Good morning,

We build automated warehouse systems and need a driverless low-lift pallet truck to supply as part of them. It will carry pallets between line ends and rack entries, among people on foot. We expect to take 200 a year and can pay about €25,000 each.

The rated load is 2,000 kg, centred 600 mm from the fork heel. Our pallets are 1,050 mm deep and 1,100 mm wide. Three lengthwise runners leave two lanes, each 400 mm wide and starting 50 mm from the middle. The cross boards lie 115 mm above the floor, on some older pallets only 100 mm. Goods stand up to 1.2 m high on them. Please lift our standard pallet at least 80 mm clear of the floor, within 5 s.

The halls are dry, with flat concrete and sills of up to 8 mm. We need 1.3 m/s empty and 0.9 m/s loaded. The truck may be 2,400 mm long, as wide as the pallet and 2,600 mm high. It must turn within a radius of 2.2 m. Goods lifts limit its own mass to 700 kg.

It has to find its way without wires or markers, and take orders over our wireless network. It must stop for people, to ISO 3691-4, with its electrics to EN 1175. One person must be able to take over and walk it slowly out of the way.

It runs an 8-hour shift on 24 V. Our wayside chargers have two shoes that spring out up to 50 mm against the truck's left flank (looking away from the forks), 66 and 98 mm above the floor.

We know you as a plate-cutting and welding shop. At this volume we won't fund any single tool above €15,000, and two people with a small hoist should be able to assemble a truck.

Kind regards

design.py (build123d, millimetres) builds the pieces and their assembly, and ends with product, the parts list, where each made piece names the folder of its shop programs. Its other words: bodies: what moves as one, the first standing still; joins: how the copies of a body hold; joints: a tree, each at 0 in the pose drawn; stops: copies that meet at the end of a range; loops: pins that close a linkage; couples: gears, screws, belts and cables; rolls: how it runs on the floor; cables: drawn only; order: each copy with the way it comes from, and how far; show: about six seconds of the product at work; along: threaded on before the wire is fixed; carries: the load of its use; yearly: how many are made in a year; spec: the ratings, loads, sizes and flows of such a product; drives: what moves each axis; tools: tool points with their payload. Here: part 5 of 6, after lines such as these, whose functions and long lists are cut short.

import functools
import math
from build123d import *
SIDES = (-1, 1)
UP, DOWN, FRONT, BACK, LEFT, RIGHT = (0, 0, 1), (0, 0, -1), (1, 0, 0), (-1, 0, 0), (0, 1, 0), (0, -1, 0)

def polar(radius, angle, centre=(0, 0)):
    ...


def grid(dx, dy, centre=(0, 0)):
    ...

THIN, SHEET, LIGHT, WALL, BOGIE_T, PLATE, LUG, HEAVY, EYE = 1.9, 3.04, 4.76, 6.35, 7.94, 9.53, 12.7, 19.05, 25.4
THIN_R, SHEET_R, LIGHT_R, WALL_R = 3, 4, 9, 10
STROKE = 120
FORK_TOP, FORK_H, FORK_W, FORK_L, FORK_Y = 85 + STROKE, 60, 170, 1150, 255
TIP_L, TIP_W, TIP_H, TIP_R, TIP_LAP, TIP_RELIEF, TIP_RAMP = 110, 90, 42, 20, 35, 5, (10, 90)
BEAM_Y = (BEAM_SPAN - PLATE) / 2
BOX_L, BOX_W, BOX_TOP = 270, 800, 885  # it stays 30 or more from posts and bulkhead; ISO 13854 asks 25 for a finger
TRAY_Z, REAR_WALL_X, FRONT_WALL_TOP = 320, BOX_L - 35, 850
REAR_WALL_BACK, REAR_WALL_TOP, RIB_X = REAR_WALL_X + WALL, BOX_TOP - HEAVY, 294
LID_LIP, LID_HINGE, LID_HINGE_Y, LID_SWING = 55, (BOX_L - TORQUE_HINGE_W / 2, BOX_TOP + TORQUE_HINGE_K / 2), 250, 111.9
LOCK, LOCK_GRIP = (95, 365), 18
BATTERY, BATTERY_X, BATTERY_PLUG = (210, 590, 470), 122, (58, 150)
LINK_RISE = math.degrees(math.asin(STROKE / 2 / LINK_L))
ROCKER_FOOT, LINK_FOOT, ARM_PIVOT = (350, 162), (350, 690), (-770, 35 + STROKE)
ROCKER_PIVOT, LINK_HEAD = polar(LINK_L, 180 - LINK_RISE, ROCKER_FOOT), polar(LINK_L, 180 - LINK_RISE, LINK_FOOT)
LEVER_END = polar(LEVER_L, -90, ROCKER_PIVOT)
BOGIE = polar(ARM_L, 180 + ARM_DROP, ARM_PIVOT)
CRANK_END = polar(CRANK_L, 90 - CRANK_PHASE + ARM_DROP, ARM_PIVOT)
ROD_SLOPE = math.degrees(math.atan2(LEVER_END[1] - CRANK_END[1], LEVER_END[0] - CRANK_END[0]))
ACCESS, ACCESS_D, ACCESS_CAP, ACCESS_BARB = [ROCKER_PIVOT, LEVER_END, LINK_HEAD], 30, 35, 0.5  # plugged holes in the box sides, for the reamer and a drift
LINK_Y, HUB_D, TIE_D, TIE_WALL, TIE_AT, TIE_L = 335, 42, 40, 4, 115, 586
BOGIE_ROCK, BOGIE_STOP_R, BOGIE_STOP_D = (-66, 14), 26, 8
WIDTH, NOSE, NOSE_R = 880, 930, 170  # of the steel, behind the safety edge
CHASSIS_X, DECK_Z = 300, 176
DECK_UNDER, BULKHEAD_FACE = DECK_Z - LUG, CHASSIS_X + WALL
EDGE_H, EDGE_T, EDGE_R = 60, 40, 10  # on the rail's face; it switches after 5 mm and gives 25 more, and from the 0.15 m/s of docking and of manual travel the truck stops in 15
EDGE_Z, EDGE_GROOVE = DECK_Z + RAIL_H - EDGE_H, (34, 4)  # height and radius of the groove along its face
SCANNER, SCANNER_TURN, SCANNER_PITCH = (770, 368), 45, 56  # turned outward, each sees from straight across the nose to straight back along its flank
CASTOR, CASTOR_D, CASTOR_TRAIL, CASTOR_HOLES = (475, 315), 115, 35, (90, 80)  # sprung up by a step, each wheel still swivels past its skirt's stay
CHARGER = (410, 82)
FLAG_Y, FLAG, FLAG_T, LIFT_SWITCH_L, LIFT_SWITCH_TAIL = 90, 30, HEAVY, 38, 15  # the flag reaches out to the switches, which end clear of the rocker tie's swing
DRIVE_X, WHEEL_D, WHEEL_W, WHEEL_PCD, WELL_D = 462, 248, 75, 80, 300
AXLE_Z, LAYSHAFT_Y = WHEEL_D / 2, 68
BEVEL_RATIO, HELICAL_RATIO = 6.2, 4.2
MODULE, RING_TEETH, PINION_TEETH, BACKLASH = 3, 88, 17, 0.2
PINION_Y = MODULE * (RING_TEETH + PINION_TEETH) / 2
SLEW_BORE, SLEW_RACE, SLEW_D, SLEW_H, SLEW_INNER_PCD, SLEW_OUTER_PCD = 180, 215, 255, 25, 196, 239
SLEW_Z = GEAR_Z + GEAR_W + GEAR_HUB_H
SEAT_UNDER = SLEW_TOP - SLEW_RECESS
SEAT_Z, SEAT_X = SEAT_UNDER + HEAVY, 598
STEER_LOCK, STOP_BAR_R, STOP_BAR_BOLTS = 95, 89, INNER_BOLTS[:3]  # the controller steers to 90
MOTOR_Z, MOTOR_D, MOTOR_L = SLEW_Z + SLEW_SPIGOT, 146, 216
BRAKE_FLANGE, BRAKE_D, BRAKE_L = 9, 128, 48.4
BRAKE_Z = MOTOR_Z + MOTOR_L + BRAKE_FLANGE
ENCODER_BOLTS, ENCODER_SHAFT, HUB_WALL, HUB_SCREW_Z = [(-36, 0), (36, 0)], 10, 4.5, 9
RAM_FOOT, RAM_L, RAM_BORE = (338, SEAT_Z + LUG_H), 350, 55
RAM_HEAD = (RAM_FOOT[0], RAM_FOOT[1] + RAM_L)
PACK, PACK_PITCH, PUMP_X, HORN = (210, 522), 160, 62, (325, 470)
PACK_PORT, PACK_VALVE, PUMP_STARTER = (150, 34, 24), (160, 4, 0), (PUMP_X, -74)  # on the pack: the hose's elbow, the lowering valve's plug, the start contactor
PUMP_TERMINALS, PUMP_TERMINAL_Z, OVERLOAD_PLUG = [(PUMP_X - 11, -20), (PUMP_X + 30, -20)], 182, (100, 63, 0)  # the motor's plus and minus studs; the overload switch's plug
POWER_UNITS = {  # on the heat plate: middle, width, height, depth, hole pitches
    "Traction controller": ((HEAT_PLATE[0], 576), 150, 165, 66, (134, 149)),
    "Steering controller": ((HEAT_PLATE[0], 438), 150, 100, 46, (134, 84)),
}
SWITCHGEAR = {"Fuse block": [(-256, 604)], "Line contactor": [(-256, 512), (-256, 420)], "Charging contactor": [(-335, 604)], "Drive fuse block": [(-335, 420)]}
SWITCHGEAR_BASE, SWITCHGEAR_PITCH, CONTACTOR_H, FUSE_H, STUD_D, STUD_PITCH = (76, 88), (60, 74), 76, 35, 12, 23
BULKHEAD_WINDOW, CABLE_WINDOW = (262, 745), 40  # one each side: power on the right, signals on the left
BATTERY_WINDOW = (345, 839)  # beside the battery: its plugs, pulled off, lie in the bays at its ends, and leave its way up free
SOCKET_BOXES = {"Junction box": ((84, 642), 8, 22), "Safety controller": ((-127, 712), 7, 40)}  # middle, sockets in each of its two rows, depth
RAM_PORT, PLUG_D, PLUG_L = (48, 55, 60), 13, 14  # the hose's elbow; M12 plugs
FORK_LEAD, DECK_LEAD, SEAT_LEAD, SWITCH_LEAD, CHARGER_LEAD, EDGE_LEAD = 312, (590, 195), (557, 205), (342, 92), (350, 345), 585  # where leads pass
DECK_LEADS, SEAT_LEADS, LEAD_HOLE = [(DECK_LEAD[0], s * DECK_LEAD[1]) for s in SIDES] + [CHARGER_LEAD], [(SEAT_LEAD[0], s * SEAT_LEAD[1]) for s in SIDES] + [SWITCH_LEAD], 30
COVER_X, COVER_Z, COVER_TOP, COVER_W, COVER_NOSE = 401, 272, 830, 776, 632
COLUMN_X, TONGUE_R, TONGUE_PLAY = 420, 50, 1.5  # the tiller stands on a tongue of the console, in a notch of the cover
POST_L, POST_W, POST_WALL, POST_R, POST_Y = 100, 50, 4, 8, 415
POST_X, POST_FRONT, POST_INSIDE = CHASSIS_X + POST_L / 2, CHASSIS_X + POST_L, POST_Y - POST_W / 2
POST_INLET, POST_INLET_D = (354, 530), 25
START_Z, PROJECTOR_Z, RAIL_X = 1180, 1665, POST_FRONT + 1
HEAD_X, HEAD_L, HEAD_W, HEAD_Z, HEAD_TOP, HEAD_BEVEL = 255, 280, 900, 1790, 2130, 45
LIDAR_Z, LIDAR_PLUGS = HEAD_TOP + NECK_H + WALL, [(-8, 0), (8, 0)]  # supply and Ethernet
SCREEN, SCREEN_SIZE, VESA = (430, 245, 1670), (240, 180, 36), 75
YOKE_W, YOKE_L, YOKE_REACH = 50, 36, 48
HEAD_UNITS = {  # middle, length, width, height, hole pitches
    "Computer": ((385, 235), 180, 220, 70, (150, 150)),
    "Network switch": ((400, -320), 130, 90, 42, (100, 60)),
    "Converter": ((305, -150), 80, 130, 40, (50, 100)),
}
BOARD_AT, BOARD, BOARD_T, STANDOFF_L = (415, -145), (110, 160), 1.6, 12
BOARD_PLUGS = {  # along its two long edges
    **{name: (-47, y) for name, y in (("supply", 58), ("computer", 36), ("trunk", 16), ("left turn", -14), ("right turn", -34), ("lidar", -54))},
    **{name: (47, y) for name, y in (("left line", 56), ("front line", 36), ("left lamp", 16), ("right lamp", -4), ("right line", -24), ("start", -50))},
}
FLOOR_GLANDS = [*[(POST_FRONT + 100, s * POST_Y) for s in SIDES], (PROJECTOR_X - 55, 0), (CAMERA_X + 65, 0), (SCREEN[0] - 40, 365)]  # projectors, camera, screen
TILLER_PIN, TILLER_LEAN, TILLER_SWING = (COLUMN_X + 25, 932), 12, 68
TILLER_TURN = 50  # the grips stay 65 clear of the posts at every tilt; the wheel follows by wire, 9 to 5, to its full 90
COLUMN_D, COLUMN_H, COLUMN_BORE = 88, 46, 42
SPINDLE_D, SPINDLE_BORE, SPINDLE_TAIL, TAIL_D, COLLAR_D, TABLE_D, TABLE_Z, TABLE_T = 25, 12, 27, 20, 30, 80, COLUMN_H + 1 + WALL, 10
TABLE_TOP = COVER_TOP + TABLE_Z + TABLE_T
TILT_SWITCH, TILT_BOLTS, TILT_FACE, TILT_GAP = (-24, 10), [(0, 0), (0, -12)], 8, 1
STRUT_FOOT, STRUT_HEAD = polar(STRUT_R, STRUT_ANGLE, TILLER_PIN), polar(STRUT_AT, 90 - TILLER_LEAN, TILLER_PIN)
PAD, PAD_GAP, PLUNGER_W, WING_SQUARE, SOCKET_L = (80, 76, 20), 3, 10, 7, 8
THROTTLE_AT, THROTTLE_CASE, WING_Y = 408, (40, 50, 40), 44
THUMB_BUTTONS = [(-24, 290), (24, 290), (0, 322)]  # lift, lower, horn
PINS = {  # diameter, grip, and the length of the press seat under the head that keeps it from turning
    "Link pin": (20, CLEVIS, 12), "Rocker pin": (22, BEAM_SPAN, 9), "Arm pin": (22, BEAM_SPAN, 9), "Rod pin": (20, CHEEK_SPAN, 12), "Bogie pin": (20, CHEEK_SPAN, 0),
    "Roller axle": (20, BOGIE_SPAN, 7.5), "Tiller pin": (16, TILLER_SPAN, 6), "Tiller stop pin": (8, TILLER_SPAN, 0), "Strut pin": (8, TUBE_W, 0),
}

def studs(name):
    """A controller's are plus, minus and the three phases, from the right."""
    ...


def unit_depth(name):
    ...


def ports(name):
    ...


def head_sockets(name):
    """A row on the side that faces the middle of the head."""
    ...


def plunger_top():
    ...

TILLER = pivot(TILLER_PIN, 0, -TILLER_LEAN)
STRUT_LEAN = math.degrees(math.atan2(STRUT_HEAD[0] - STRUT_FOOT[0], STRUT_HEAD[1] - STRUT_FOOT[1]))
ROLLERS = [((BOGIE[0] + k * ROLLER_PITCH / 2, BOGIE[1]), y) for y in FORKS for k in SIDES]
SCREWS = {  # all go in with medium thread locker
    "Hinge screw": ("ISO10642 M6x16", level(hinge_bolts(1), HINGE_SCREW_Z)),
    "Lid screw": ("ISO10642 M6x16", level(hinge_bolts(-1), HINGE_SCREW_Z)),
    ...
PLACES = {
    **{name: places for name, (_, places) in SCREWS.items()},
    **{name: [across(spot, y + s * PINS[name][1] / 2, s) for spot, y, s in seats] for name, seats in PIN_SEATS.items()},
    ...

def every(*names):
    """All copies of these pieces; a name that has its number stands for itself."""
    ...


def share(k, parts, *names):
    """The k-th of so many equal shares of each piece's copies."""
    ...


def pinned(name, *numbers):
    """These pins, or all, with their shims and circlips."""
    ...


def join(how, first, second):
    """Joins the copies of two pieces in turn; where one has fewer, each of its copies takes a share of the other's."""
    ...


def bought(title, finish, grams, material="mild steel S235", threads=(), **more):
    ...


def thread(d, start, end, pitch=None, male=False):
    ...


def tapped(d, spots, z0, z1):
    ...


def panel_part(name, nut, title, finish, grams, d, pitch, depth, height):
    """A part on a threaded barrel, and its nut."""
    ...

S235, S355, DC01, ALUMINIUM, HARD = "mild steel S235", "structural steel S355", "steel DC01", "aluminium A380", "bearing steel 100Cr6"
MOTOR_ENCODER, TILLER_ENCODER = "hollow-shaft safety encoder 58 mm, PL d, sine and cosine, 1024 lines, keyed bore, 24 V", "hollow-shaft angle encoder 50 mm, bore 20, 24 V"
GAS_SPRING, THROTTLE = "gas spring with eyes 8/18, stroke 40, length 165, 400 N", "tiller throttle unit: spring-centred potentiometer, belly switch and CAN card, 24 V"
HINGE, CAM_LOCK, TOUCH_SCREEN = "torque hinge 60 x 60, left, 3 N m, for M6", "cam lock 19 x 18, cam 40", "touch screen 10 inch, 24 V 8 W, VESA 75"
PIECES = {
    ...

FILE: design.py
    "Fuse block": bought("three-way stud fuse block 32 V with bolted fuses of 100, 200 and 15 A", "grey plastic", 260, "PA6-GF30 V0"),
    "Drive fuse block": bought("three-way stud fuse block 32 V with bolted fuses of 100 and 40 A and a spare way", "grey plastic", 240, "PA6-GF30 V0"),
    "Junction box": bought("safety input and output module, 16 M12 sockets, CANopen Safety with an isolated trunk port, 24 V", "#d9a521 plastic", 420, "PA6-GF30"),
    "Safety controller": bought("programmable safety controller PL e with speed monitor and two-pole 3 A outputs, 14 M12 sockets, CANopen Safety, 24 V", "#d9a521 plastic", 780, "PA6-GF30"),
    "Gland": bought("sealing gland M16 x 1.5 for cable 5 to 7 mm", "black plastic", 8, "PA6", [thread(16, (0, 0, 0), (0, 0, -8), 1.5, True)]),
    **{name: bought(f"rubber cable grommet for a {hole} mm hole, groove {grip}", "black rubber", grams, "rubber EPDM") for name, hole, grip, grams in
       (("Wall grommet", CABLE_WINDOW, 6.4, 5), ("Bulkhead grommet", CABLE_WINDOW, 6.4, 5), ("Deck grommet", LEAD_HOLE, 12.7, 5), ("Seat grommet", LEAD_HOLE, 19, 7), ("Post grommet", POST_INLET_D, 10.5, 4))},
    "Tie plug": bought("ribbed end plug for tube 40 x 4", "black plastic", 5, "LDPE"),
    "Access plug": bought(f"snap-in blanking plug for a {ACCESS_D} mm hole", "#3b404d plastic", 4, "LDPE"),
    "Horn": bought("disc horn 24 V 1.5 A", "brass", 220),
    "Charging block": bought("charging contact block, two poles, 24 V 100 A", "black plastic", 380, "PA6-GF30 V0"),
    "Lift switch": bought("inductive sensor M12 x 1, range 4 mm, 24 V", "nickel", 45, "brass C360", [thread(12, (0, 0, LIFT_SWITCH_L), (0, 0, -LIFT_SWITCH_TAIL), 1, True)]),
    "Fork sensor": bought("photoelectric sensor M18 x 1, 24 V", "nickel", 50, "brass C360", [thread(18, (0, 0, 0), (0, 0, -40), 1, True)]),
    **{name: bought(f"thin lock nut M{d} x 1", "nickel", d // 3, "brass C360", [thread(d, (0, 0, 0), (0, 0, 4), 1)]) for name, d in (("Fork sensor nut", 18), ("Lift switch nut", 12))},
    "Scanner": bought("safety laser scanner 270 degrees, protective range 5 m, with switched field sets and a safe data link, 24 V 6 W", "#e8c21a plastic", 800, ALUMINIUM, tapped(5, grid(SCANNER_PITCH, SCANNER_PITCH), 0, 10)),
    "Safety edge": bought(f"hollow rubber safety edge switch {EDGE_H} x {EDGE_T}, switching travel 5 mm, overtravel 25 mm, self-adhesive, 24 V", "black rubber", 1700, "rubber EPDM"),
    "Lidar": bought("navigation lidar 360 degrees, 24 V 12 W", "#17181b plastic", 1500, ALUMINIUM),
    "Camera": bought("depth camera 24 V 6 W", "#17181b plastic", 300, ALUMINIUM, [thread(6, (0, s * YOKE_W / 2, 0), (0, s * (YOKE_W / 2 - 10), 0)) for s in SIDES]),
    "Projector": bought("blue LED line lamp 24 V 9 W", "#1c2f8f paint", 280, ALUMINIUM, [thread(6, (0, s * YOKE_W / 2, 0), (0, s * (YOKE_W / 2 - 10), 0)) for s in SIDES]),
    "Screen": bought(TOUCH_SCREEN, "#17181b plastic", 1000, "PC-ABS", tapped(4, grid(VESA, VESA), 0, 8)),
    "Screen glass": bought(TOUCH_SCREEN, "#e4f0fa plastic", 110, "glass"),
    **{name: bought(title, finish, grams, ALUMINIUM, tapped(5, grid(*HEAD_UNITS[name][-1]), 0, 12)) for name, title, finish, grams in (
        ("Computer", "fanless computer 24 V 45 W", "aluminium", 2600), ("Network switch", "Ethernet switch with wireless client, 24 V 8 W", "#27508c paint", 520), ("Converter", "isolating DC converter, 18 to 36 V in, 24 V out, 200 W", "aluminium", 480))},
    **panel_part("Status lamp", "Lamp nut", "green LED signal lamp 24 V 2 W on an M22 barrel", "#2fe08a plastic", 70, 22, 1.5, 16, 5),
    "Turn lamp": bought("LED direction lamp 180 x 28, 24 V 3 W, on an M16 barrel", "#2fe08a plastic", 45, "PC", [thread(16, (0, 0, 0), (0, 0, -15), 1, True)]),
    "Turn lamp nut": bought("thin lock nut M16 x 1", "nickel", 7, "brass C360", [thread(16, (0, 0, 0), (0, 0, 4), 1)]),
    **panel_part("Aerial", "Aerial nut", "rod aerial 2.4 and 5 GHz on an M10 barrel", "black rubber", 30, 10, 1, 10, 4),
    **panel_part("Stop button", "Stop button nut", "mushroom emergency stop switch for a 22 mm hole, latching, two opening contacts", "red plastic", 56, 22, 1.5, 13, 5),
    **panel_part("Key switch", "Key switch nut", "panel key switch 22 mm, 3 positions: off, automatic, manual", "chrome", 60, 22, 1.5, 13, 5),
    **panel_part("Thumb button", "Thumb button nut", "sealed thumb switch for a 16 mm hole, momentary, 24 V", "#e8c21a plastic", 16, 16, 1, 15, 3),
    "Start button": bought("lit push button 16 mm, momentary, 24 V", "#2fe08a plastic", 18, "PC", [thread(16, (0, 0, 0), (0, 0, -15), 1, True)]),
    "Tiller sensor": bought(TILLER_ENCODER, "black plastic", 60, "PA6-GF30"),
    "Tiller sensor hub": bought(TILLER_ENCODER, "steel", 35, threads=[thread(3, (0, TAIL_D / 2, HUB_SCREW_Z), (0, TAIL_D / 2 + HUB_WALL, HUB_SCREW_Z))]),
    "Tilt switch": bought(f"inductive safety sensor with an {TILT_FACE} mm face, range 2 mm, 24 V", "black plastic", 15, "PA6-GF30"),
    "Strut rod": bought(GAS_SPRING, "chrome", 45, "steel C45"),
    "Strut tube": bought(GAS_SPRING, "black paint", 70),
    "Throttle": bought(THROTTLE, "black plastic", 110, "PA6-GF30", tapped(4, [(0, 0)], plunger_top(), plunger_top() - 12)),
    "Throttle shaft": bought(THROTTLE, "steel", 60, threads=[thread(4, (0, 0, s * (WING_Y + SOCKET_L)), (0, 0, s * WING_Y)) for s in SIDES]),
    "Fixed leaf": bought(HINGE, "black powder coated", 101.4, "zinc die-cast"),
    "Lid leaf": bought(HINGE, "black powder coated", 83, "zinc die-cast"),
    "Hinge pin": bought(HINGE, "stainless steel", 23.4, "stainless steel 303"),
    "Lock barrel": bought(CAM_LOCK, "chrome", 18, "zinc", [thread(19, (0, 0, 0), (0, 0, -16), 1, True)]),
    "Lock plug": bought(CAM_LOCK, "chrome", 18, "zinc"),
    "Lock cam": bought(CAM_LOCK, "zinc steel", 11),
    "Lock nut": bought(CAM_LOCK, "zinc steel", 3, threads=[thread(19, (0, 0, 0), (0, 0, 3), 1)]),
    "Pallet": bought("wooden pallet 1050 x 1100", "pine", 20000, "pine", prop=True),
    "Cartons": bought("stack of cartons", "#a08a6c paint", 40000, "card", prop=True),
}

HANDS = (("right", 0, -1), ("left", 1, 1))
BODIES = {
    "chassis": [],
    "fork frame": every("Fork", "Fork tip", "Fork beam", "Front wall", "Tray", "Battery peg", "Rear wall", "Wall grommet", "Hinge bar", "Switch flag", "Box side", "Access plug", "Ram bracket", "Link ear", "Keeper", "Fixed leaf", "Hinge pin",
                        "Hinge screw", "Battery", "Fork sensor", "Fork sensor nut", "Pallet", "Cartons", *pinned("Rocker pin"), *pinned("Arm pin"), *pinned("Link pin", 7, 8, 10)),
    "rocker": every("Rocker plate", "Rocker hub", "Rocker tie", "Tie plug", "Rocker bush", "Rod end ball", *pinned("Link pin", 1, 2, 3, 4)),
    "ram barrel": every("Ram barrel"),
    "ram rod": every("Ram rod"),
    "lid": every("Lid", "Lid leaf", "Lid screw", "Lid nut", "Lock barrel", "Lock nut"),
    "lock cam": every("Lock plug", "Lock cam"),
    "drive unit": every("Gearcase", "Taper cup", "Shaft seal", "Ring gear", "Slew inner ring", "Gear screw", "Steering stop", "Stop screw", "Motor case", "Stator", "Motor outer ring", "Motor screw",
                        "Brake flange", "Brake", "Brake screw", "Motor encoder", "Encoder screw"),
    "drive wheel": every("Wheel shaft", "Taper cone", "Drive rim", "Drive tyre", "Wheel screw"),
    "layshaft": every("Layshaft"),
    "rotor": every("Rotor", "Input pinion", "Motor inner ring", "Brake disc", "Key-1", "Brake clip", "Motor encoder hub", "Encoder key-1", "Hub screw-1"),
    "steering pinion": every("Steering shaft", "Steering pinion", "Key-2", "Pinion washer", "Pinion screw"),
    "encoder pinion": every("Encoder shaft", "Encoder pinion", "Encoder key-2", "Encoder washer", "Encoder pinion screw"),
    "spindle": every("Spindle", "Column inner ring", "Spindle clip", "Stop disc", "Tiller sensor hub", "Hub screw-2", "Tiller lug", "Tiller bush", "Tilt switch", "Tilt switch screw", "Tiller stop pin", "Tiller stop pin clip"),
    "tiller": every("Tiller arm", "Tiller cheek", "Grip", "Upper shell", "Lower shell", "Shell screw", "Thumb button", "Thumb button nut", "Throttle", "Belly pad", "Pad screw", "Tiller pin", "Tiller pin clip", "Strut pin",
                    "Strut pin clip", "Strut spacer"),
    "strut rod": every("Strut rod"),
    "strut tube": every("Strut tube"),
    "throttle": every("Throttle shaft", "Wing", "Wing screw"),
    **{f"{hand} {body}": share(k, 2, *names) for hand, k, _ in HANDS for body, names in {
        "link": ("Upper link", "Link bush"), "rod": ("Push rod", "Rod eye", "Eye bush", "Eye nipple", "Rod end", "Rod end nut", "Adjuster", "Rod nut"),
        "arm": ("Roller arm", "Arm bush", "Arm nipple", "Bogie bush", "Bogie stop", "Rod pin", "Rod pin clip"),
        "bogie": ("Bogie plate", "Bogie pin", "Bogie pin clip", "Roller axle", "Roller axle clip", "Roller shim", "Roller inner ring"), "castor": ("Castor fork",), "castor wheel": ("Castor wheel",)}.items()},
    **{f"roller {k + 1}": share(k, 4, "Load roller", "Roller core", "Roller outer ring") for k in range(4)},
}

PIN_CHEEKS = {  # what each pin's seat is pressed into
    "Link pin": ["Rocker plate-2", "Rocker plate-3"] * 2 + ["Lug-4", "Lug-5", "Link ear-2", "Link ear-3", "Lug-2", "Ram bracket-1"],
    **dict.fromkeys(("Rocker pin", "Arm pin"), ["Fork beam-2", "Fork beam-3"]),
    "Rod pin": every("Roller arm"), "Roller axle": ["Bogie plate-2"] * 2 + ["Bogie plate-3"] * 2, "Tiller pin": ["Tiller cheek-1"],
}

BOSSES = {"Right post": every("Weld boss")[:5], "Left post": every("Weld boss")[5:10], "Bulkhead": every("Weld boss")[10:12], "Head floor": every("Weld boss")[12:]}

# Welds are MIG fillets; bosses are dressed flush, and the head's thin sheet is stitched
JOINS = [
    *[seam for seams in (
        ("Fork", "Fork beam"), ("Fork", "Fork tip"), ("Fork tip", "Fork beam"), ("Front wall", "Fork"), ("Front wall", "Fork beam"), ("Tray", "Front wall"), ("Tray", "Fork beam"), ("Tray", "Battery peg"), ("Rear wall", "Tray"),
        ("Box side", "Front wall"), ("Box side", "Rear wall"), ("Box side", "Tray"), ("Ram bracket", "Rear wall"), ("Hinge bar", "Rear wall"), ("Hinge bar", "Ram bracket"), ("Hinge bar", "Box side"), ("Switch flag", "Rear wall"),
        ("Link ear", "Front wall"), ("Keeper", "Front wall"), ("Rocker plate", "Rocker hub"), ("Rocker plate", "Rocker tie"), ("Push rod", "Rod eye"),
        ("Web", "Drive seat"), ("Seat rib", "Drive seat"), ("Seat rib", "Web"),
        ("Deck", "Bulkhead"), ("Deck", "Rail"), ("Deck", "Coaming"), ("Deck", "Right skirt"), ("Deck", "Left skirt"), ("Deck", "Skirt stay"), ("Skirt stay-1", "Right skirt"), ("Skirt stay-2", "Left skirt"), ("Shelf", "Bulkhead"),
        ("Shelf gusset", "Bulkhead"), ("Shelf gusset", "Shelf"), ("Cover rod", "Bulkhead"), *[(f"Lug-{k}", "Drive seat" if k < 3 else "Bulkhead") for k in range(1, 7)], ("Apron", "Bumper pan"), ("Bumper post", "Bumper pan"),
        *[(piece, f"{hand.capitalize()} post") for hand, k, _ in HANDS for piece in share(k, 2, "Post plug", "Haunch")], *[(boss, wall) for wall, bosses in BOSSES.items() for boss in bosses],
        ("Hood", "Head floor"), ("Hood", "Head back"), ("Hood", "Head frame"), ("Head floor", "Head back"), ("Head floor", "Head frame"), ("Hood", "Lidar neck"), ("Lidar neck", "Lidar plate"), ("Head door", "Door hook"),
        ("Spindle", "Tiller lug"), ("Spindle", "Stop disc"), ("Tiller arm", "Tiller cheek"), ("Tiller arm", "Grip")) for seam in join("weld", *seams)],
    *[fit for fits in (
        ("Rocker hub", "Rocker bush"), ("Rocker tie", "Tie plug"), ("Upper link", "Link bush"), ("Web", "Web bush"), ("Roller arm", "Arm bush"), ("Roller arm", "Bogie bush"), ("Rod eye", "Eye bush"), ("Tiller lug", "Tiller bush"),
        ("Roller core", "Roller outer ring"), ("Column", "Column outer ring-1"), ("Column", "Column stop"), ("Roller arm", "Bogie stop"),
        ("Lid", "Lid nut"), ("Head frame", "Door nut"), ("Head floor", "Standoff")) for fit in join("press", *fits)],
    *join("press", "Spindle", "Column inner ring"),  # the upper at the bench, the lower over an anvil in the shelf's hole; j6, drawn at the nominal size
    *join("press", "Rotor", "Input pinion"),  # on the bench, with the shaft's bare upper end on the anvil
    *[[pin, cheek, "press"] for name, cheeks in PIN_CHEEKS.items() for pin, cheek in zip(every(name), cheeks)],
    *[clip for name in PINS for clip in join("snap", name, f"{name} clip")], *join("snap", "Rotor", "Brake clip"), *join("snap", "Spindle", "Spindle clip"), *join("snap", "Box side", "Access plug"),
    *join("glue", "Rail", "Safety edge"), *join("rests", "Battery", "Tray"), *join("rests", "Pallet", "Fork"), *join("rests", "Cartons", "Pallet"),
]


def hinge(name, on, moves, at, axis=(0, 1, 0), **more):
    return {"name": name, "type": "hinge", "on": on, "moves": moves, "at": list(at), "axis": list(axis), **more}


def xz(spot, y=0):
    return [spot[0], y, spot[1]]


def along(angle):
    """The way that rises by this angle from +x."""
    return xz(polar(1, angle))

JOINTS = [
    hinge("steer", "chassis", "drive unit", (DRIVE_X, 0, SLEW_Z + SLEW_H / 2), UP, range=[-STEER_LOCK, STEER_LOCK]),
    hinge("traction", "drive unit", "drive wheel", (DRIVE_X, 0, AXLE_Z)),
    hinge("layshaft", "drive unit", "layshaft", (DRIVE_X, LAYSHAFT_Y, 230), UP),
    hinge("rotor", "drive unit", "rotor", (DRIVE_X, 0, MOTOR_Z + MOTOR_L / 2), UP),
    hinge("steering pinion", "chassis", "steering pinion", (DRIVE_X, -PINION_Y, SEAT_UNDER), UP),
    hinge("encoder pinion", "chassis", "encoder pinion", (DRIVE_X, PINION_Y, SEAT_UNDER), UP),
    hinge("ram foot", "chassis", "ram barrel", xz(RAM_FOOT)),
    {"name": "lift", "type": "slide", "on": "ram barrel", "moves": "ram rod", "at": xz(RAM_HEAD), "axis": UP, "range": [-STROKE, 0]},
    hinge("rocker", "chassis", "rocker", xz(ROCKER_FOOT)),
    hinge("fork frame", "rocker", "fork frame", xz(ROCKER_PIVOT)),
    *[joint for hand, _, s in HANDS for joint in (
        hinge(f"{hand} link", "chassis", f"{hand} link", xz(LINK_FOOT, s * LINK_Y)),
        hinge(f"{hand} rod", "rocker", f"{hand} rod", xz(LEVER_END, s * FORK_Y)),
        hinge(f"{hand} arm", "fork frame", f"{hand} arm", xz(ARM_PIVOT, s * FORK_Y)),
        hinge(f"{hand} bogie", f"{hand} arm", f"{hand} bogie", xz(BOGIE, s * FORK_Y), range=list(BOGIE_ROCK)),  # the floor keeps it level; off the floor it swings to its stops
        hinge(f"{hand} castor", "chassis", f"{hand} castor", (CASTOR[0], s * CASTOR[1], DECK_UNDER - 25), UP),
        hinge(f"{hand} castor wheel", f"{hand} castor", f"{hand} castor wheel", (CASTOR[0] - CASTOR_TRAIL, s * CASTOR[1], CASTOR_D / 2)))],
    *[hinge(f"roller {k + 1}", f"{HANDS[k // 2][0]} bogie", f"roller {k + 1}", xz(*ROLLERS[k])) for k in range(4)],
    hinge("tiller turn", "chassis", "spindle", (COLUMN_X, 0, COVER_TOP + COLUMN_H / 2), UP, range=[-TILLER_TURN, TILLER_TURN], holds_by=["Friction pad-1", "Stop disc-1"]),
    hinge("tiller tilt", "spindle", "tiller", xz(TILLER_PIN), range=[0, TILLER_SWING], holds_by="hand"),  # let go, the gas spring lifts it to its stop
    hinge("strut foot", "spindle", "strut rod", xz(STRUT_FOOT)),
    {"name": "strut", "type": "slide", "on": "strut rod", "moves": "strut tube", "at": xz(STRUT_HEAD), "axis": along(90 - STRUT_LEAN)},
    hinge("throttle", "tiller", "throttle", xz(polar(THROTTLE_AT, 90 - TILLER_LEAN, TILLER_PIN)), range=[-20, 20], holds_by="hand"),  # let go, its unit's spring centres it
    hinge("lid", "fork frame", "lid", xz(LID_HINGE), range=[0, LID_SWING], holds_by=["Fixed leaf-1", "Lid leaf-1"], after={"lock": 90}),
    hinge("lock", "lid", "lock cam", (*LOCK, BOX_TOP), UP, range=[0, 90]),
]
LOOPS = [
    {"between": ["ram rod", "fork frame"], "at": xz(RAM_HEAD), "axis": [0, 1, 0]},
    *[loop for hand, _, s in HANDS for loop in (
        {"between": [f"{hand} link", "fork frame"], "at": xz(LINK_HEAD, s * LINK_Y), "axis": [0, 1, 0]},
        {"between": [f"{hand} rod", f"{hand} arm"], "at": xz(CRANK_END, s * FORK_Y), "axis": [0, 1, 0]})],
    {"between": ["strut tube", "tiller"], "at": xz(STRUT_HEAD), "axis": [0, 1, 0]},
]
COUPLES = [
    {"follows": "layshaft", "drive": "traction", "ratio": BEVEL_RATIO, "between": ["Layshaft-1", "Wheel shaft-1"], "unit": True},
    {"follows": "rotor", "drive": "layshaft", "ratio": -HELICAL_RATIO, "between": ["Input pinion-1", "Layshaft-1"], "unit": True},
    {"follows": "steering pinion", "drive": "steer", "ratio": -RING_TEETH / PINION_TEETH, "between": ["Steering pinion-1", "Ring gear-1"]},
    {"follows": "encoder pinion", "drive": "steer", "ratio": -RING_TEETH / PINION_TEETH, "between": ["Encoder pinion-1", "Ring gear-1"]},
]


def lead(d, colour, *way):
    """A cable in straight runs and round bends. A body's name holds for the corners that follow it; a number is the radius at the next one."""
    body, radius, corners = "chassis", None, []
    for item in way:
        if isinstance(item, str):
            body = item
        elif isinstance(item, (int, float)):
            radius = item
        else:
            corners.append((body, Vector(item), radius or BEND * d))
            radius = None
    runs = [(b[1] - a[1]).normalized() for a, b in zip(corners, corners[1:])]
    through = [(*corners[0][:2], runs[0])]
    for (body, corner, radius), before, after in zip(corners[1:], runs, runs[1:]):
        reach = radius * math.tan(math.radians(before.get_angle(after)) / 2)
        through += [(body, corner - before * reach, before)] + [(body, corner + after * reach, after)] * (reach > 0.5)
    through.append((*corners[-1][:2], runs[-1]))
    return {"d": d, "finish": f"{colour} rubber", "through": [[body, [round(v, 2) for v in point], [round(v, 4) for v in run]] for body, point, run in through]}


def leaves(copy, point, way, run):
    """Where a lead leaves a piece, and its first corner."""
    name, number = copy.rsplit("-", 1)
    return [(PLACES[name][int(number) - 1] * Pos(Vector(point) + Vector(way) * k)).position for k in (0, run)]


def stud(copy, k, run, angle=None):
    """A lug on a stud. Its lead leaves to the front, or sideways at an angle: 0 is to the left, 90 up."""
    name = copy.rsplit("-", 1)[0]
    spot, depth = studs(name)[k], unit_depth(name)
    if angle is None:
        return leaves(copy, (*spot, depth), UP, run)
    return leaves(copy, (*polar(STUD_D / 2, angle, spot), depth - 5), (*polar(1, angle), 0), run)


def pole(copy, u, run):
    """A lead in the plug of a controller or contactor."""
    name = copy.rsplit("-", 1)[0]
    return leaves(copy, (u, 20 - POWER_UNITS[name][2] / 2 if name in POWER_UNITS else 0, unit_depth(name)), UP, run)


def then(ends, z):
    """Goes on straight up or down from the last corner."""
    return [*ends, (ends[-1].X, ends[-1].Y, z)]


def sideways(ends, y):
    """Goes on straight across the truck from the last corner."""
    last = Vector(ends[-1])
    return [*ends, Vector(last.X, y, last.Z)]


def port(k, lane, z):
    """The way to a socket of the junction box, from the height z."""
    return then(leaves("Junction box-1", Vector(ports("Junction box")[k]) + (0, 0, PLUG_L), UP, 18 + 6 * lane), z)[::-1]


def safe(use, run, rise=0):
    """A lead in a socket of the safety controller."""
    return leaves("Safety controller-1", Vector(ports("Safety controller")[SAFE_SOCKETS.index(use)]) + (rise, 0, PLUG_L), UP, run)


def head_socket(name, k, z):
    point, way = head_sockets(name)[k]
    return then(leaves(f"{name}-1", Vector(point) + Vector(way) * PLUG_L, way, 25), z)


def board_plug(name, z):
    return leaves("Safety board-1", (*BOARD_PLUGS[name], BOARD_T + 5), UP, z - HEAD_Z - STANDOFF_L - BOARD_T - 5)[::-1]


def up_post(s, y, z):
    """From y, in at a post's side, up inside it, and out into the head."""
    x, inside = POST_INLET[0], s * (POST_Y + 4)
    return [(x, s * y, POST_INLET[1] - 3), (x, inside, POST_INLET[1] - 3), (x, inside, z)]


def through_gland(k, z):
    return [(*FLOOR_GLANDS[k], HEAD_Z - 15), (*FLOOR_GLANDS[k], z)]


def stacked(k):
    """Leads that lie side by side in the loop lie one over the other on the rear wall."""
    return -2 * k / 3


def lift_loop(s, k, top=None):
    """From the battery box to the bulkhead, in a hanging loop that rolls with the stroke on a radius of 80 or more."""
    (wall, x), near, far = LOOP_X, s * (LOOP_Y + k), s * (BULKHEAD_WINDOW[0] - k)
    radius = abs(far - near) / 2 - 2
    return [(wall, near, top or BATTERY_WINDOW[1] + stacked(k)), "chassis", radius, (x, near, LOOP_Z + k), radius, (x, far, LOOP_Z + k), (x, far, BULKHEAD_WINDOW[1])]


def battery_plug(s, k):
    """Out over the battery's end and through the rear wall, behind which the lead runs inward under the hinge bar."""
    x, y, rise = BATTERY_X + BATTERY_PLUG[0], s * (BATTERY_WINDOW[0] + 6), stacked(k)
    return ["fork frame", (x, s * (BATTERY_PLUG[1] + 30), TRAY_Z + WALL + BATTERY[2] + 24 + rise), (x, y, BATTERY_WINDOW[1] + rise), (LOOP_X[0], y, BATTERY_WINDOW[1] + rise)]


def along_fork(k, s):
    """From a fork's tip, in the channel over its outer beam, and on under the battery's tray."""
    y, z = s * (FORK_Y + BEAM_Y - 1), FORK_TOP - LIGHT - LIGHT_R + 3
    return [*leaves(f"Fork sensor-{k}", (0, 0, -48), DOWN, 14), (TIP_L - FORK_L - 10, y - s * 16, z), (TIP_L - FORK_L + 40, y, z), (-50, y, z), (-15, s * FORK_LEAD, z), (40, s * FORK_LEAD, z),
            (40, s * FORK_LEAD, UNDER_TRAY[1]), (UNDER_TRAY[0], s * FORK_LEAD, UNDER_TRAY[1])]


def signal_in(k, socket, lane, top=None):
    ends = port(socket, lane, BULKHEAD_WINDOW[1])
    return [*lift_loop(1, k, top), (ends[0][0], BULKHEAD_WINDOW[0] - k, BULKHEAD_WINDOW[1]), *ends]


def behind_wall(k, z):
    """A fork sensor's lead: up the back of the rear wall, clear of the battery's way out, and over into the loop."""
    x, y, top = REAR_WALL_BACK + 4, 48 - 5 * k, BATTERY_WINDOW[1] + 8 * k
    return [(UNDER_TRAY[0], y, z), (x, y, z), (x, y, top), *signal_in(6 * k - 9, 12 + k, 3 - k, top)]


def from_bumper(s, k, low, high):
    """Up through the deck and the drive seat."""
    return [(DECK_LEAD[0] + k, s * DECK_LEAD[1], low), (DECK_LEAD[0] + k, s * DECK_LEAD[1], 210), (SEAT_LEAD[0] + k, s * SEAT_LEAD[1], 310), (SEAT_LEAD[0] + k, s * SEAT_LEAD[1], high)]


def to_drive_unit(d, colour, start, x, k, end):
    """Tied along the drive seat's right edge; then about 500 mm stand free in an arch and take the steering's twist, some 180 degrees a metre; then down the steering axis. k: its place in the bundle."""
    y, z = SEAT_TIE[1] - k, SEAT_Z + d / 2 + 1
    fixed = lead(d, colour, *start, (x, y, z), (SEAT_TIE[0], y, z), (SEAT_TIE[0], y, z + 3.4 * d))
    turning = lead(d, colour, "drive unit", (DRIVE_X, k, AXIS_TIE + 1.4 * k), *end)
    return {**fixed, "through": fixed["through"] + turning["through"]}


def in_tiller(*points):
    return [(TILLER * Pos(point)).position for point in points]


BEND = 3.2  # least radius of a lead that lies still, in diameters
HOSE_R, HOSE_TOP = 100, 715
LOOP_X, LOOP_Y, LOOP_Z = (REAR_WALL_BACK + 15, CHASSIS_X - 24), 80, 500
UNDER_TRAY, SEAT_TIE, AXIS_TIE, CROSS_Z = (REAR_WALL_X - 17, 290), (530, -259), 736, 762
TRACTION, STEERING, FUSES, DRIVE_FUSES, CHARGE = every(*POWER_UNITS, "Fuse block", "Drive fuse block", "Charging contactor")
CONTACTORS = every("Line contactor")
SAFE_SOCKETS = ["drives", "second contactor", "first contactor", "charging contactor", "supply", "encoder", "brake",
                "junction box", "pump contactor", "valves", "stop buttons", "head", "left scanner", "right scanner"]

# Rails; leads of 4 mm and more to sensors, switches, coils and lamps have several cores
#   24 V battery: 210 Ah -> 200 A main fuse -> two line contactors in series -> traction controller (200 A peak) and drive fuse block, all in 35 mm2
#   24 V switched: drive fuse block -> pump (100 A fuse, 16 mm2), steering controller (40 A fuse, 6 mm2); all returns meet on the traction controller's minus stud
#   24 V pump: fuse -> start contactor -> strap -> the motor's plus stud; its minus stud takes the return, and the charger's
#   24 V controls: 15 A fuse -> safety controller, which feeds its own outputs, the scanners, the junction box and the controllers' logic, and passes the rail on up the right post
#   24 V head: converter, 200 W -> computer, network switch, safety board (5 A); the board feeds lidar and lamps, and makes 3.3 V, 0.5 A for its own chips
#   24 V charging: contacts on the left skirt -> charging contactor -> 100 A fuse -> battery, 16 mm2; the contactor closes only at the charger, so the bare contacts are dead
#   No pole touches the frame (EN 1175): the converter and the trunk's port isolate the head, and the board has no copper at its screws
# Drivers and inputs
#   traction motor (three phases, 25 mm2): traction controller;  steering motor (three phases, 6 mm2) and its encoder: steering controller
#   brake, line contactors, charging contactor, pump contactor, lowering valve: a two-pole output of the safety controller each; it reads back the line and charging contactors' mirror contacts
#   stop buttons (two channels, in series), scanners, motor encoder: safety controller; its drive lead takes CAN, the encoder's signal and safe torque off to both controllers
#   safety edge, fork sensors, angle encoder, key switch, tiller, lift switches, overload switch, battery's CAN, horn: junction box, and by CANopen Safety to the safety controller
#   start button, line lamps, status lamps, turn lamps, lidar's supply: safety board, which has CAN down the left post and can ask for a stop, but can't prevent one
#   lidar's data, aerials: network switch;  camera, screen: computer
#   The key's first contact passes through the junction box to the battery's management board, which switches the pack on
# Stopping
#   Stop buttons and safety edge: torque off, both line contactors open, and the coils of brake, lowering valve and pump contactor lose both poles. A welded contactor bars the restart
#   The safety controller picks the scanners' field set by speed, direction and steering angle, from two keyed safety encoders; it stops the truck if the steering motor's own encoder disagrees by 3 degrees
#   Protective field, from the bumper's face: 2.0 m at 1.5 m/s, 1.2 m at 1.0, 0.5 m at 0.3, and none at the 0.15 m/s of docking, which the safety edge covers
#   Laden, from 1.5 m/s: 0.30 m of response and 1.11 m of braking by the drive, a tenth more for wear, 0.10 m for the scanner and 0.15 m for feet make 1.8 m
#   In a turn the field takes in the flank that swings out. A pallet's own block shades a strip beside it, 100 wide at mid-load; the wheel is slowed so that the load swings there at 0.15 m/s at most
#   A warning field slows the truck; a protective field or, forks first at 0.3 m/s, a fork sensor stops it under watch, and the brake then holds it
#   The key mutes no guard. At manual, with the tiller in its drive zone, the speed monitor holds every point of the bumper to 0.15 m/s: the safety edge meets the operator before the belly pad does
#   The rated load takes 101 to 107 bar; after 0.3 s over 120 bar, about 2,350 kg, the overload switch stops the pump and bars travel. No fans
# Leads are tied to the structure on both sides of each loop and grommet; the ties are left out
CABLES = [
    # battery, fuses, contactors and controllers
    lead(11, "red", *battery_plug(-1, 9), *lift_loop(-1, 9), (352, 9 - BULKHEAD_WINDOW[0], BULKHEAD_WINDOW[1]), stud(FUSES, 0, 0, 90)[0]),
    lead(11, "black", *battery_plug(-1, -9), *lift_loop(-1, -9), *sideways(then(stud(TRACTION, 1, 38), BULKHEAD_WINDOW[1]), -9 - BULKHEAD_WINDOW[0])[::-1]),
    lead(11, "red", *stud(FUSES, 2, 36), stud(CONTACTORS[0], 0, 0, 90)[0]),
    lead(11, "red", stud(CONTACTORS[0], 1, 0, -90)[0], stud(CONTACTORS[1], 0, 0, 90)[0]),
    lead(11, "red", *stud(CONTACTORS[1], 1, 36.5, 0), *stud(TRACTION, 0, 35.5, 180)[::-1]),
    lead(11, "red", stud(CONTACTORS[1], 1, 0, 150)[0], *stud(DRIVE_FUSES, 0, 36)[::-1]),
    lead(6, "red", *stud(DRIVE_FUSES, 3, 22), (360, -290, 368), (357, -198, 368), *stud(STEERING, 0, 20, 180)[::-1]),
    lead(6, "black", stud(TRACTION, 1, 0, -90)[0], *stud(STEERING, 1, 30)[::-1]),
    lead(4, "red", *then(stud(FUSES, 3, 15), 660), *then(safe("supply", 28, 2.5), 660)[::-1]),
    lead(4, "black", stud(TRACTION, 1, 0, 90)[0], *safe("supply", 16, -2.5)[::-1]),
    *[lead(4, "grey", *sideways(then(safe(use, run), 665), y), *pole(copy, u, run - 22)[::-1])
      for use, run, y, copy, u in (("charging contactor", 36, -318, CHARGE, 7), ("first contactor", 42, -256, CONTACTORS[0], 0), ("second contactor", 48, -263, CONTACTORS[1], -7))],
    lead(5, "violet", *safe("drives", 36), (396, -66, 570), *pole(TRACTION, 8, 18)[::-1]),
    lead(5, "violet", *pole(TRACTION, 18, 19), (396, -66, 495), (386, -66, 440), *pole(STEERING, 18, 22)[::-1]),
    # traction and steering
    *[to_drive_unit(9, "orange", stud(TRACTION, 3 - k, 31), 400, 12 * k, [(DRIVE_X, 12 * k, 668), (DRIVE_X + 88, 12 * k, 625), (DRIVE_X + 88, 12 * k, MOTOR_Z + MOTOR_L - 10)]) for k in (-1, 0, 1)],
    to_drive_unit(5, "black", [*safe("brake", 80), (440, -225, 600)], 440, -22, [(DRIVE_X, -22, 674), (DRIVE_X + 30, -40, 639), (DRIVE_X + 30, -40, BRAKE_Z + BRAKE_L)]),
    to_drive_unit(5, "green", [*safe("encoder", 80), (440, -212, 600)], 440, -30, [(DRIVE_X, -30, 669), (DRIVE_X, -20, 649), (DRIVE_X, -20, BRAKE_Z + BRAKE_L + 34)]),
    *[lead(6, "orange", *stud(STEERING, 3 + k, 20), *leaves("Steering motor-1", (-42, 8 * k, 160), DOWN, 46 - 8 * k)[::-1]) for k in (-1, 0, 1)],
    lead(5, "green", *then(leaves("Steering motor-1", (-39, 12, 173), LEFT, 26), 408)[:2], *pole(STEERING, 6, 60)[::-1]),
    lead(5, "violet", *leaves("Angle encoder-1", (0, 0, 72), UP, 45), *port(9, 1, 490)),
    lead(13, "black", leaves("Valve block-1", PACK_PORT, UP, 0)[0], HOSE_R, (BULKHEAD_FACE + PACK_PORT[0], PACK[0] + PACK_PORT[1], HOSE_TOP),
         "ram barrel", HOSE_R, (RAM_FOOT[0] + RAM_PORT[0], RAM_PORT[1], HOSE_TOP), leaves("Ram barrel-1", RAM_PORT, UP, 0)[0]),
    lead(8, "red", *sideways(then(stud(DRIVE_FUSES, 1, 57), CROSS_Z), PACK[0] + PUMP_STARTER[1]), leaves("Pump motor-1", (PUMP_X + 11, PUMP_STARTER[1], 150), UP, 0)[0]),
    lead(8, "red", *leaves("Pump motor-1", (PUMP_X - 11, PUMP_STARTER[1], 150), UP, 60), *leaves("Pump motor-1", (*PUMP_TERMINALS[0], PUMP_TERMINAL_Z), UP, 28)[::-1]),
    lead(8, "black", *sideways(stud(TRACTION, 1, 39, 45), -75), (414, -25, 680), (414, 25, 749), (414, PACK[0] + PUMP_TERMINALS[1][1], 749), leaves("Pump motor-1", (*PUMP_TERMINALS[1], PUMP_TERMINAL_Z), UP, 0)[0]),
    lead(4, "grey", *sideways(then(leaves("Valve block-1", Vector(OVERLOAD_PLUG) + (PLUG_L, 0, 0), FRONT, 15), 496), 150), *port(3, 3, 496)),
    lead(4, "grey", *then(sideways(safe("pump contactor", 30), 109), PACK[1] + 110), *sideways(leaves("Pump motor-1", (PUMP_X + 20 + PLUG_L, PUMP_STARTER[1], 110), FRONT, 20), 109)[::-1]),
    lead(5, "black", *sideways(safe("valves", 37), 60), (486, 190, 727), *leaves("Valve block-1", PACK_VALVE, FRONT, 20)[::-1]),
    lead(4, "black", *leaves("Horn-1", (-26, -5, 28), UP, 104), (436, 150, 462), *port(2, 2, 475)),
    *[lead(4, "grey", *leaves(f"Lift switch-{2 - k}", (0, 0, -LIFT_SWITCH_TAIL - 8), DOWN, 23.5 + 5 * k), (346.5 + 5 * k, SWITCH_LEAD[1], 400), *port(k, k, 500)) for k in (0, 1)],
    # fork frame
    *[lead(4, "grey", "fork frame", *along_fork(2 - k, s), *behind_wall(k, UNDER_TRAY[1])) for k, s in enumerate((1, -1))],
    lead(4, "grey", "fork frame", *leaves("Fork sensor-3", (0, 0, -48), DOWN, 20), (110, 32, UNDER_TRAY[1] + 8), *behind_wall(2, UNDER_TRAY[1] + 8)[1:]),
    lead(5, "violet", *battery_plug(1, 9), *signal_in(9, 15, 0)),
    # bumper and charging contacts
    lead(6, "yellow", *leaves("Scanner-1", (-40 - PLUG_L, 0, 28), BACK, 150), *from_bumper(-1, -4, 97, 727), *safe("right scanner", 90)[::-1]),
    lead(6, "yellow", *sideways(leaves("Scanner-2", (-40 - PLUG_L, 0, 28), BACK, 150), -150), *from_bumper(-1, 4, 97, 740), *safe("left scanner", 90)[::-1]),
    lead(4, "black", (EDGE_LEAD, (WIDTH + EDGE_T) / 2, EDGE_Z), *sideways([(EDGE_LEAD, WIDTH / 2 + 6, DECK_UNDER - 3)], 300), (EDGE_LEAD, 260, EDGE_Z - 18), *from_bumper(1, 0, EDGE_Z - 18, 450),
         (470, 115, 445), (400, 115, 445), *port(8, 0, 490)),
    *[lead(8, colour, *leaves("Charging block-1", (0, 16 * s, -WALL), DOWN, 27), (CHARGER_LEAD[0] - 5 * s, CHARGER_LEAD[1], CHARGER[1] - 16 * s), (CHARGER_LEAD[0] - 5 * s, CHARGER_LEAD[1], 380 + 5 * s),
           (438 - 6 * s, CHARGER_LEAD[1], 430 + 5 * s), *end) for s, colour, end in (
        (-1, "red", [(444, CHARGER_LEAD[1], CROSS_Z), *sideways(then(stud(CHARGE, 0, 28), CROSS_Z), 200)[::-1]]),
        (1, "black", sideways(leaves("Pump motor-1", (*polar(5, 90, PUMP_TERMINALS[1]), PUMP_TERMINAL_Z - 6), LEFT, 0)[:1], CHARGER_LEAD[1])[::-1]))],
    lead(8, "red", stud(CHARGE, 1, 0, 12)[0], *stud(FUSES, 1, 36)[::-1]),
    # console and tiller
    lead(4, "yellow", *leaves("Stop button-2", (10.5, 0, -40), FRONT, 24), *leaves("Stop button-1", (10.5, 0, -40), FRONT, 24)[::-1]),
    lead(4, "yellow", *leaves("Stop button-1", (0, 0, -47), DOWN, 15), *then(safe("stop buttons", 15), 768)[::-1]),
    lead(4, "yellow", *leaves("Key switch-1", (0, 0, -45), DOWN, 14), *port(11, 4, 771)),
    lead(5, "violet", *safe("junction box", 18), *port(4, 3, 727)),
    lead(4, "grey", *leaves("Tiller sensor-1", (19, 0, 14), UP, 26), *port(5, 2, 777)),
    lead(5, "black", "tiller", *in_tiller((0, 0, THROTTLE_AT - THROTTLE_CASE[2] / 2), (0, 0, 375), (14, 0, 345), (14, 0, 290), (-18, 0, 240), (-18, 0, 50)), "spindle", (COLUMN_X - 8, 0, TILLER_PIN[1] + 15), (COLUMN_X + 2, 0, TABLE_TOP + 20),
         "chassis", (COLUMN_X + 2, 0, 777), *port(6, 1, 777)),
    *[lead(4, "grey", "tiller", *leaves(f"Thumb button-{k + 1}", (0, 0, -26), DOWN, 24), *in_tiller((-7, y / 3, 370), (-7, y / 3, THROTTLE_AT - THROTTLE_CASE[2] / 2))) for k, (y, _) in enumerate(THUMB_BUTTONS)],
    lead(3, "grey", "spindle", *leaves("Tilt switch-1", (-2, 13, 18), RIGHT, 23), (COLUMN_X - 3, 0, TABLE_TOP + 12), "chassis", (COLUMN_X - 3, 0, 777), *port(7, 0, 777)),
    # up the posts
    lead(6, "violet", *port(10, 3, 565)[::-1], (435, 150, 565), (435, 290, 565), *up_post(1, 345, 1945), *board_plug("trunk", 1945)),
    lead(7, "red", *sideways(then(safe("head", 24), 773), -299), (354, -299, 650), *up_post(-1, 299, 1920), *head_socket("Converter", 0, 1920)[::-1]),
    lead(4, "grey", *leaves("Start button-1", (0, 0, -26), DOWN, 14), (POST_X + 2, 7 - POST_Y, START_Z + 40), (POST_X + 2, 7 - POST_Y, 1880), *board_plug("start", 1880)),
    # head
    lead(5, "red", *head_socket("Converter", 3, 1860), *board_plug("supply", 1860)),
    lead(5, "red", *head_socket("Converter", 1, 1870), *head_socket("Computer", 0, 1870)[::-1]),
    lead(5, "red", *head_socket("Converter", 2, 1880), *head_socket("Network switch", 0, 1880)[::-1]),
    lead(5, "violet", *head_socket("Computer", 3, 1902), *board_plug("computer", 1902)),
    lead(6, "green", *head_socket("Computer", 5, 1930), *head_socket("Network switch", 2, 1930)[::-1]),
    lead(5, "red", *leaves("Lidar-1", (*LIDAR_PLUGS[0], -PLUG_L), DOWN, 100), *board_plug("lidar", LIDAR_Z - PLUG_L - 100)),
    lead(6, "green", *leaves("Lidar-1", (*LIDAR_PLUGS[1], -PLUG_L), DOWN, 180), *head_socket("Network switch", 3, LIDAR_Z - PLUG_L - 180)[::-1]),
    *[lead(3, "black", *leaves(f"Aerial-{k + 1}", (0, 0, -10), DOWN, 70 + 10 * k), *head_socket("Network switch", socket, HEAD_TOP - 80 - 10 * k)[::-1]) for k, socket in enumerate((1, 4))],
    *[lead(4, "black", *leaves(f"Status lamp-{k + 1}", (0, 0, -16), DOWN, 60), *board_plug(f"{hand} lamp", 2050)) for hand, k, _ in HANDS],
    *[lead(4, "black", *leaves(f"Turn lamp-{k + 1}", (0, 0, -15), DOWN, 40), (480, s * 100, 2000), *board_plug(f"{hand} turn", 2000 + 6 * s)) for hand, k, s in HANDS],
    *[lead(5, "black", *leaves(f"Projector-{k + 1}", (-29, 0, 0), BACK, 26), *through_gland(k, 1890), *board_plug(f"{name} line", 1890)) for k, name in enumerate(("right", "left", "front"))],
    lead(6, "black", *leaves("Camera-1", (22 + PLUG_L, 0, 20), FRONT, 24), *through_gland(3, 1890), *head_socket("Computer", 2, 1890)[::-1]),
    lead(6, "black", *leaves("Screen-1", (100, 20, -PLUG_L), DOWN, 26), *through_gland(4, 1905), *head_socket("Computer", 7, 1905)[::-1]),
]


def put(names, way=None, travel=None, *further):
    """One step of the assembly: it comes from way; with further moves, along a path."""
    step = {"put": every(*([names] if isinstance(names, str) else names))}
    if further:
        return {**step, "path": [[travel * v for v in way], *map(list, further)]}
    return {**step, "from": list(way), "travel": travel} if way else step


def group(name, *steps):
    return {"group": name, "steps": list(steps)}


def way_of(copy, sign=1):
    """A copy's own z, in the truck."""
    name, number = copy.rsplit("-", 1)
    return [round(sign * v, 6) for v in PLACES[name][int(number) - 1].z_axis.direction]


def drive_in(names, travel, sign=1, *further):
    """Steps for screws, pins, bushes and nuts, each along its own axis; those that share a way share a step."""
    ways = {}
    for copy in every(*([names] if isinstance(names, str) else names)):
        ways.setdefault(tuple(way_of(copy, sign)), []).append(copy)
    return [put(batch, way, travel, *further) for way, batch in ways.items()]


def screw_in(*names):
    return [step for name in names for step in drive_in(name, int(SCREWS[name][0].split("x")[1]) + 5)]


def pin_in(name, *numbers, shims=None, further=()):
    """Steps for these pins, or all. shims: the way from which the side packs are slid into the gaps as found."""
    count = len(PLACES[name])
    chosen = lambda part: [copy for k in numbers or range(1, count + 1) for copy in share(k - 1, count, name + part)]
    pin, clip = drive_in(chosen(""), PINS[name][1] + 10, 1, *further), drive_in(chosen(" clip"), 8, 1, *further)
    if shims:
        return [put(chosen(" side shim"), shims, 200), *pin, *drive_in(chosen(" end shim"), 8, 1, *further), *clip]
    return pin + clip


OUT_OF_HEAD = (320, 0, 0)
ARM_WAY, ARM_FRONT, ARM_BACK = along(90 - TILLER_LEAN), along(-TILLER_LEAN), along(180 - TILLER_LEAN)


def through_door(name):
    """Steps for what stands on the head's floor, beside the opening."""
    return [put(copy, UP, 70, (10, round(-place.position.Y / 4), 0), OUT_OF_HEAD) for copy, place in zip(every(name), PLACES[name])]


def leg(hand, k):
    """Rollers, bogie, roller arm and push rod of one fork."""
    mine = lambda *names: share(k, 2, *names)
    rollers = [group(f"roller {n + 1}", put(share(n, 4, "Load roller", "Roller core")), *[put(share(m, 8, "Roller inner ring", "Roller outer ring"), way, 20) for m, way in ((2 * n, RIGHT), (2 * n + 1, LEFT))]) for n in (2 * k, 2 * k + 1)]
    return [
        *rollers,
        group(f"{hand} bogie", put(mine("Bogie plate")[0]), put(mine("Roller shim")[::2], LEFT, 10), put([f"@roller {2 * k + 1}", f"@roller {2 * k + 2}"], LEFT, 20), put(mine("Roller shim")[1::2], LEFT, 10),
              put(mine("Bogie plate")[1], LEFT, 20), *pin_in("Roller axle", 2 * k + 1, 2 * k + 2)),
        group(f"{hand} rod end", put(mine("Rod end", "Rod end ball")), *[put(mine(name), along(180 + ROD_SLOPE), 45) for name in ("Rod end nut", "Adjuster", "Rod nut")]),
        group(f"{hand} rod", put(mine("Push rod")), put(mine("Rod eye"), along(180 + ROD_SLOPE), 20), put(mine("Eye bush"), LEFT, 35), *drive_in(mine("Eye nipple"), 10), put(f"@{hand} rod end", along(ROD_SLOPE), 40)),
        group(f"{hand} leg", put(mine("Roller arm")), *[put(bush, way, 30) for bush, way in zip(mine("Arm bush"), (RIGHT, LEFT))], *drive_in(mine("Arm nipple"), 10), *drive_in(mine("Bogie bush"), 30, -1),
              put(f"@{hand} bogie", DOWN, 120), *pin_in("Bogie pin", k + 1), *drive_in(mine("Bogie stop"), 35, -1),
              put(f"@{hand} rod", UP, 60), *pin_in("Rod pin", k + 1)),
    ]


ORDER = [
    put("Deck"), put("Bulkhead", UP, 30), put(BOSSES["Bulkhead"], FRONT, 120), put([f"Lug-{k}" for k in range(3, 7)], FRONT, 120), put("Shelf gusset", FRONT, 120),
    put("Shelf", UP, 30), put("Cover rod", FRONT, 120), put("Coaming", UP, 30, (400, 0, 0)), put("Rail", UP, 150), put(["Right skirt", "Left skirt"], DOWN, 30), put("Skirt stay", DOWN, 130),
    group("drive frame", put("Drive seat"), put("Seat rib", DOWN, 30), put("Web", DOWN, 100), put(["Lug-1", "Lug-2"], UP, 30), put("Web bush", LEFT, 30, (0, 0, -60))),
    put("Frame shim", UP, 130, (650, 0, 0)), put("@drive frame", UP, 170, (650, 0, 0)), *screw_in("Frame screw", "Web screw"),
    put(["Deck grommet", "Seat grommet"], UP, 30), put("Bulkhead grommet", BACK, 20),
    *[group(f"{hand} fork", put(share(k, 2, "Fork")), put(share(k, 2, "Fork beam"), DOWN, 200), put(share(k, 2, "Fork tip"), DOWN, 70)) for hand, k, _ in HANDS],
    *[step for hand, k, _ in HANDS for step in leg(hand, k)],
    group("linkage", put("Rocker tie"), *[put(copy, way, 80) for copy, way in (("Rocker plate-2", RIGHT), ("Rocker plate-1", RIGHT), ("Rocker plate-3", LEFT), ("Rocker plate-4", LEFT))],
          put("Rocker hub-1", RIGHT, 120), put("Rocker hub-2", LEFT, 120), *drive_in("Rocker bush", 30, -1), *drive_in("Tie plug", 20), put(["@right leg", "@left leg"], DOWN, 80), *pin_in("Link pin", 3, 4, shims=DOWN)),
    group("fork frame", put("Front wall"), put(["@right fork", "@left fork"], DOWN, 220), put("Link ear", FRONT, 30), put("Keeper", FRONT, 30), put("Tray", FRONT, 300), put("Battery peg", DOWN, 200), put("Rear wall", FRONT, 30), put("Ram bracket", FRONT, 30),
          put("Hinge bar", UP, 30), put("Switch flag", FRONT, 30), put("Box side-1", RIGHT, 30), put("Box side-2", LEFT, 30), put("@linkage", DOWN, 200), *pin_in("Rocker pin", shims=DOWN), *pin_in("Arm pin", shims=DOWN),
          *drive_in("Fork sensor", 60), *drive_in("Fork sensor nut", 50, 1, (0, 0, -200)), put("Wall grommet", FRONT, 20)),
    put("@fork frame", BACK, 150), *pin_in("Link pin", 1, 2, shims=DOWN),
    *[group(f"{hand} link", put(share(k, 2, "Upper link")), put(share(k, 2, "Link bush"), LEFT, 30)) for hand, k, _ in HANDS],
    put(["@right link", "@left link"], along(-LINK_RISE), 340), *pin_in("Link pin", 5, 6, shims=FRONT, further=[(320, 0, 0)]), *pin_in("Link pin", 7, 8, shims=UP, further=[(0, 0, 200)]), *drive_in("Access plug", 20),
    *drive_in("Lift switch", 90, -1), *drive_in("Lift switch nut", 60),
    *[group(f"{hand} post", put(f"{hand.capitalize()} post"), put(share(k, 2, "Post plug")[0], DOWN, 20), put(share(k, 2, "Post plug")[1], UP, 20), put(share(k, 2, "Haunch"), FRONT, 20),
            *drive_in(BOSSES[f"{hand.capitalize()} post"], 20, -1)) for hand, k, _ in HANDS],
    put(["@right post", "@left post"], UP, 700), *screw_in("Foot screw", "Post screw"), *drive_in("Post grommet", 25, -1),
    group("power panel", put("Heat plate"), put(list(POWER_UNITS), FRONT, 30), *screw_in("Controller screw")),
    put("@power panel", FRONT, 320), *screw_in("Heat plate screw"),
    group("power pack", put("Valve block"), put("Oil tank", DOWN, 130), put("Pump motor", UP, 20), *screw_in("Pump screw")),
    put("@power pack", FRONT, 320), *drive_in("Pack screw", 320), put(["Horn", *SOCKET_BOXES, *SWITCHGEAR], FRONT, 320), *drive_in(["Horn screw", "Junction screw", "Switchgear screw"], 320),
    group("drive unit", put(["Gearcase", "Layshaft", "Wheel shaft", "Taper cup", "Taper cone", "Shaft seal"]), put(["Drive rim", "Drive tyre"], RIGHT, 90), *screw_in("Wheel screw"),
          put("Ring gear", UP, 30), put(["Slew outer ring", "Slew inner ring"], UP, 30), put("Steering stop", UP, 20), *screw_in("Gear screw", "Stop screw")),
    put("@drive unit", DOWN, 360), *drive_in("Slew screw", 70, 1, (320, 0, 0)), put(["Ram barrel", "Ram rod"], FRONT, 320), *pin_in("Link pin", 9, 10, shims=FRONT, further=[(320, 0, 0)]),
    group("traction motor", put(["Motor case", "Stator", "Rotor", "Motor inner ring", "Motor outer ring"]), put("Input pinion", DOWN, 35), put("Key-1", FRONT, 80), put(["Brake flange", "Brake", "Brake disc"], UP, 90), *screw_in("Brake screw"), put("Brake clip", UP, 70),
          put("Encoder key-1", FRONT, 80), put(["Motor encoder", "Motor encoder hub"], UP, 40), *screw_in("Encoder screw"), *drive_in("Hub screw-1", 70)),
    put("@traction motor", UP, 70, (20, 0, 0), (0, 0, 60), (280, 0, 0)), *screw_in("Motor screw"),
    group("steering motor", put(["Steering motor", "Steering shaft"]), put("Key-2", RIGHT, 50), put("Steering pinion", DOWN, 40), put("Pinion washer", DOWN, 10), *screw_in("Pinion screw")),
    group("angle encoder", put(["Angle encoder", "Encoder shaft"]), put("Encoder key-2", LEFT, 50), put("Encoder pinion", DOWN, 40), put("Encoder washer", DOWN, 10), *screw_in("Encoder pinion screw")),
    put("@steering motor", UP, 90, (300, 0, 0)), put("@angle encoder", UP, 78, (300, 0, 0)), put(share(0, 2, "Seat screw"), UP, 480), put(share(1, 2, "Seat screw"), UP, 100, (320, 0, 0)),
    *[put(share(k, 2, "Castor plate", "Castor fork", "Castor wheel"), DOWN, 180) for k in (0, 1)], *screw_in("Castor screw"),
    group("console", put("Console"), put(["Stop button", "Key switch"], UP, 60), *drive_in(["Stop button nut", "Key switch nut"], 55)),
    put("@console", UP, 60, (300, 0, 0)), *screw_in("Console screw"),
    group("column", put("Column"), put("Column stop", UP, 25), put(share(0, 2, "Column inner ring", "Column outer ring"), DOWN, 25)),
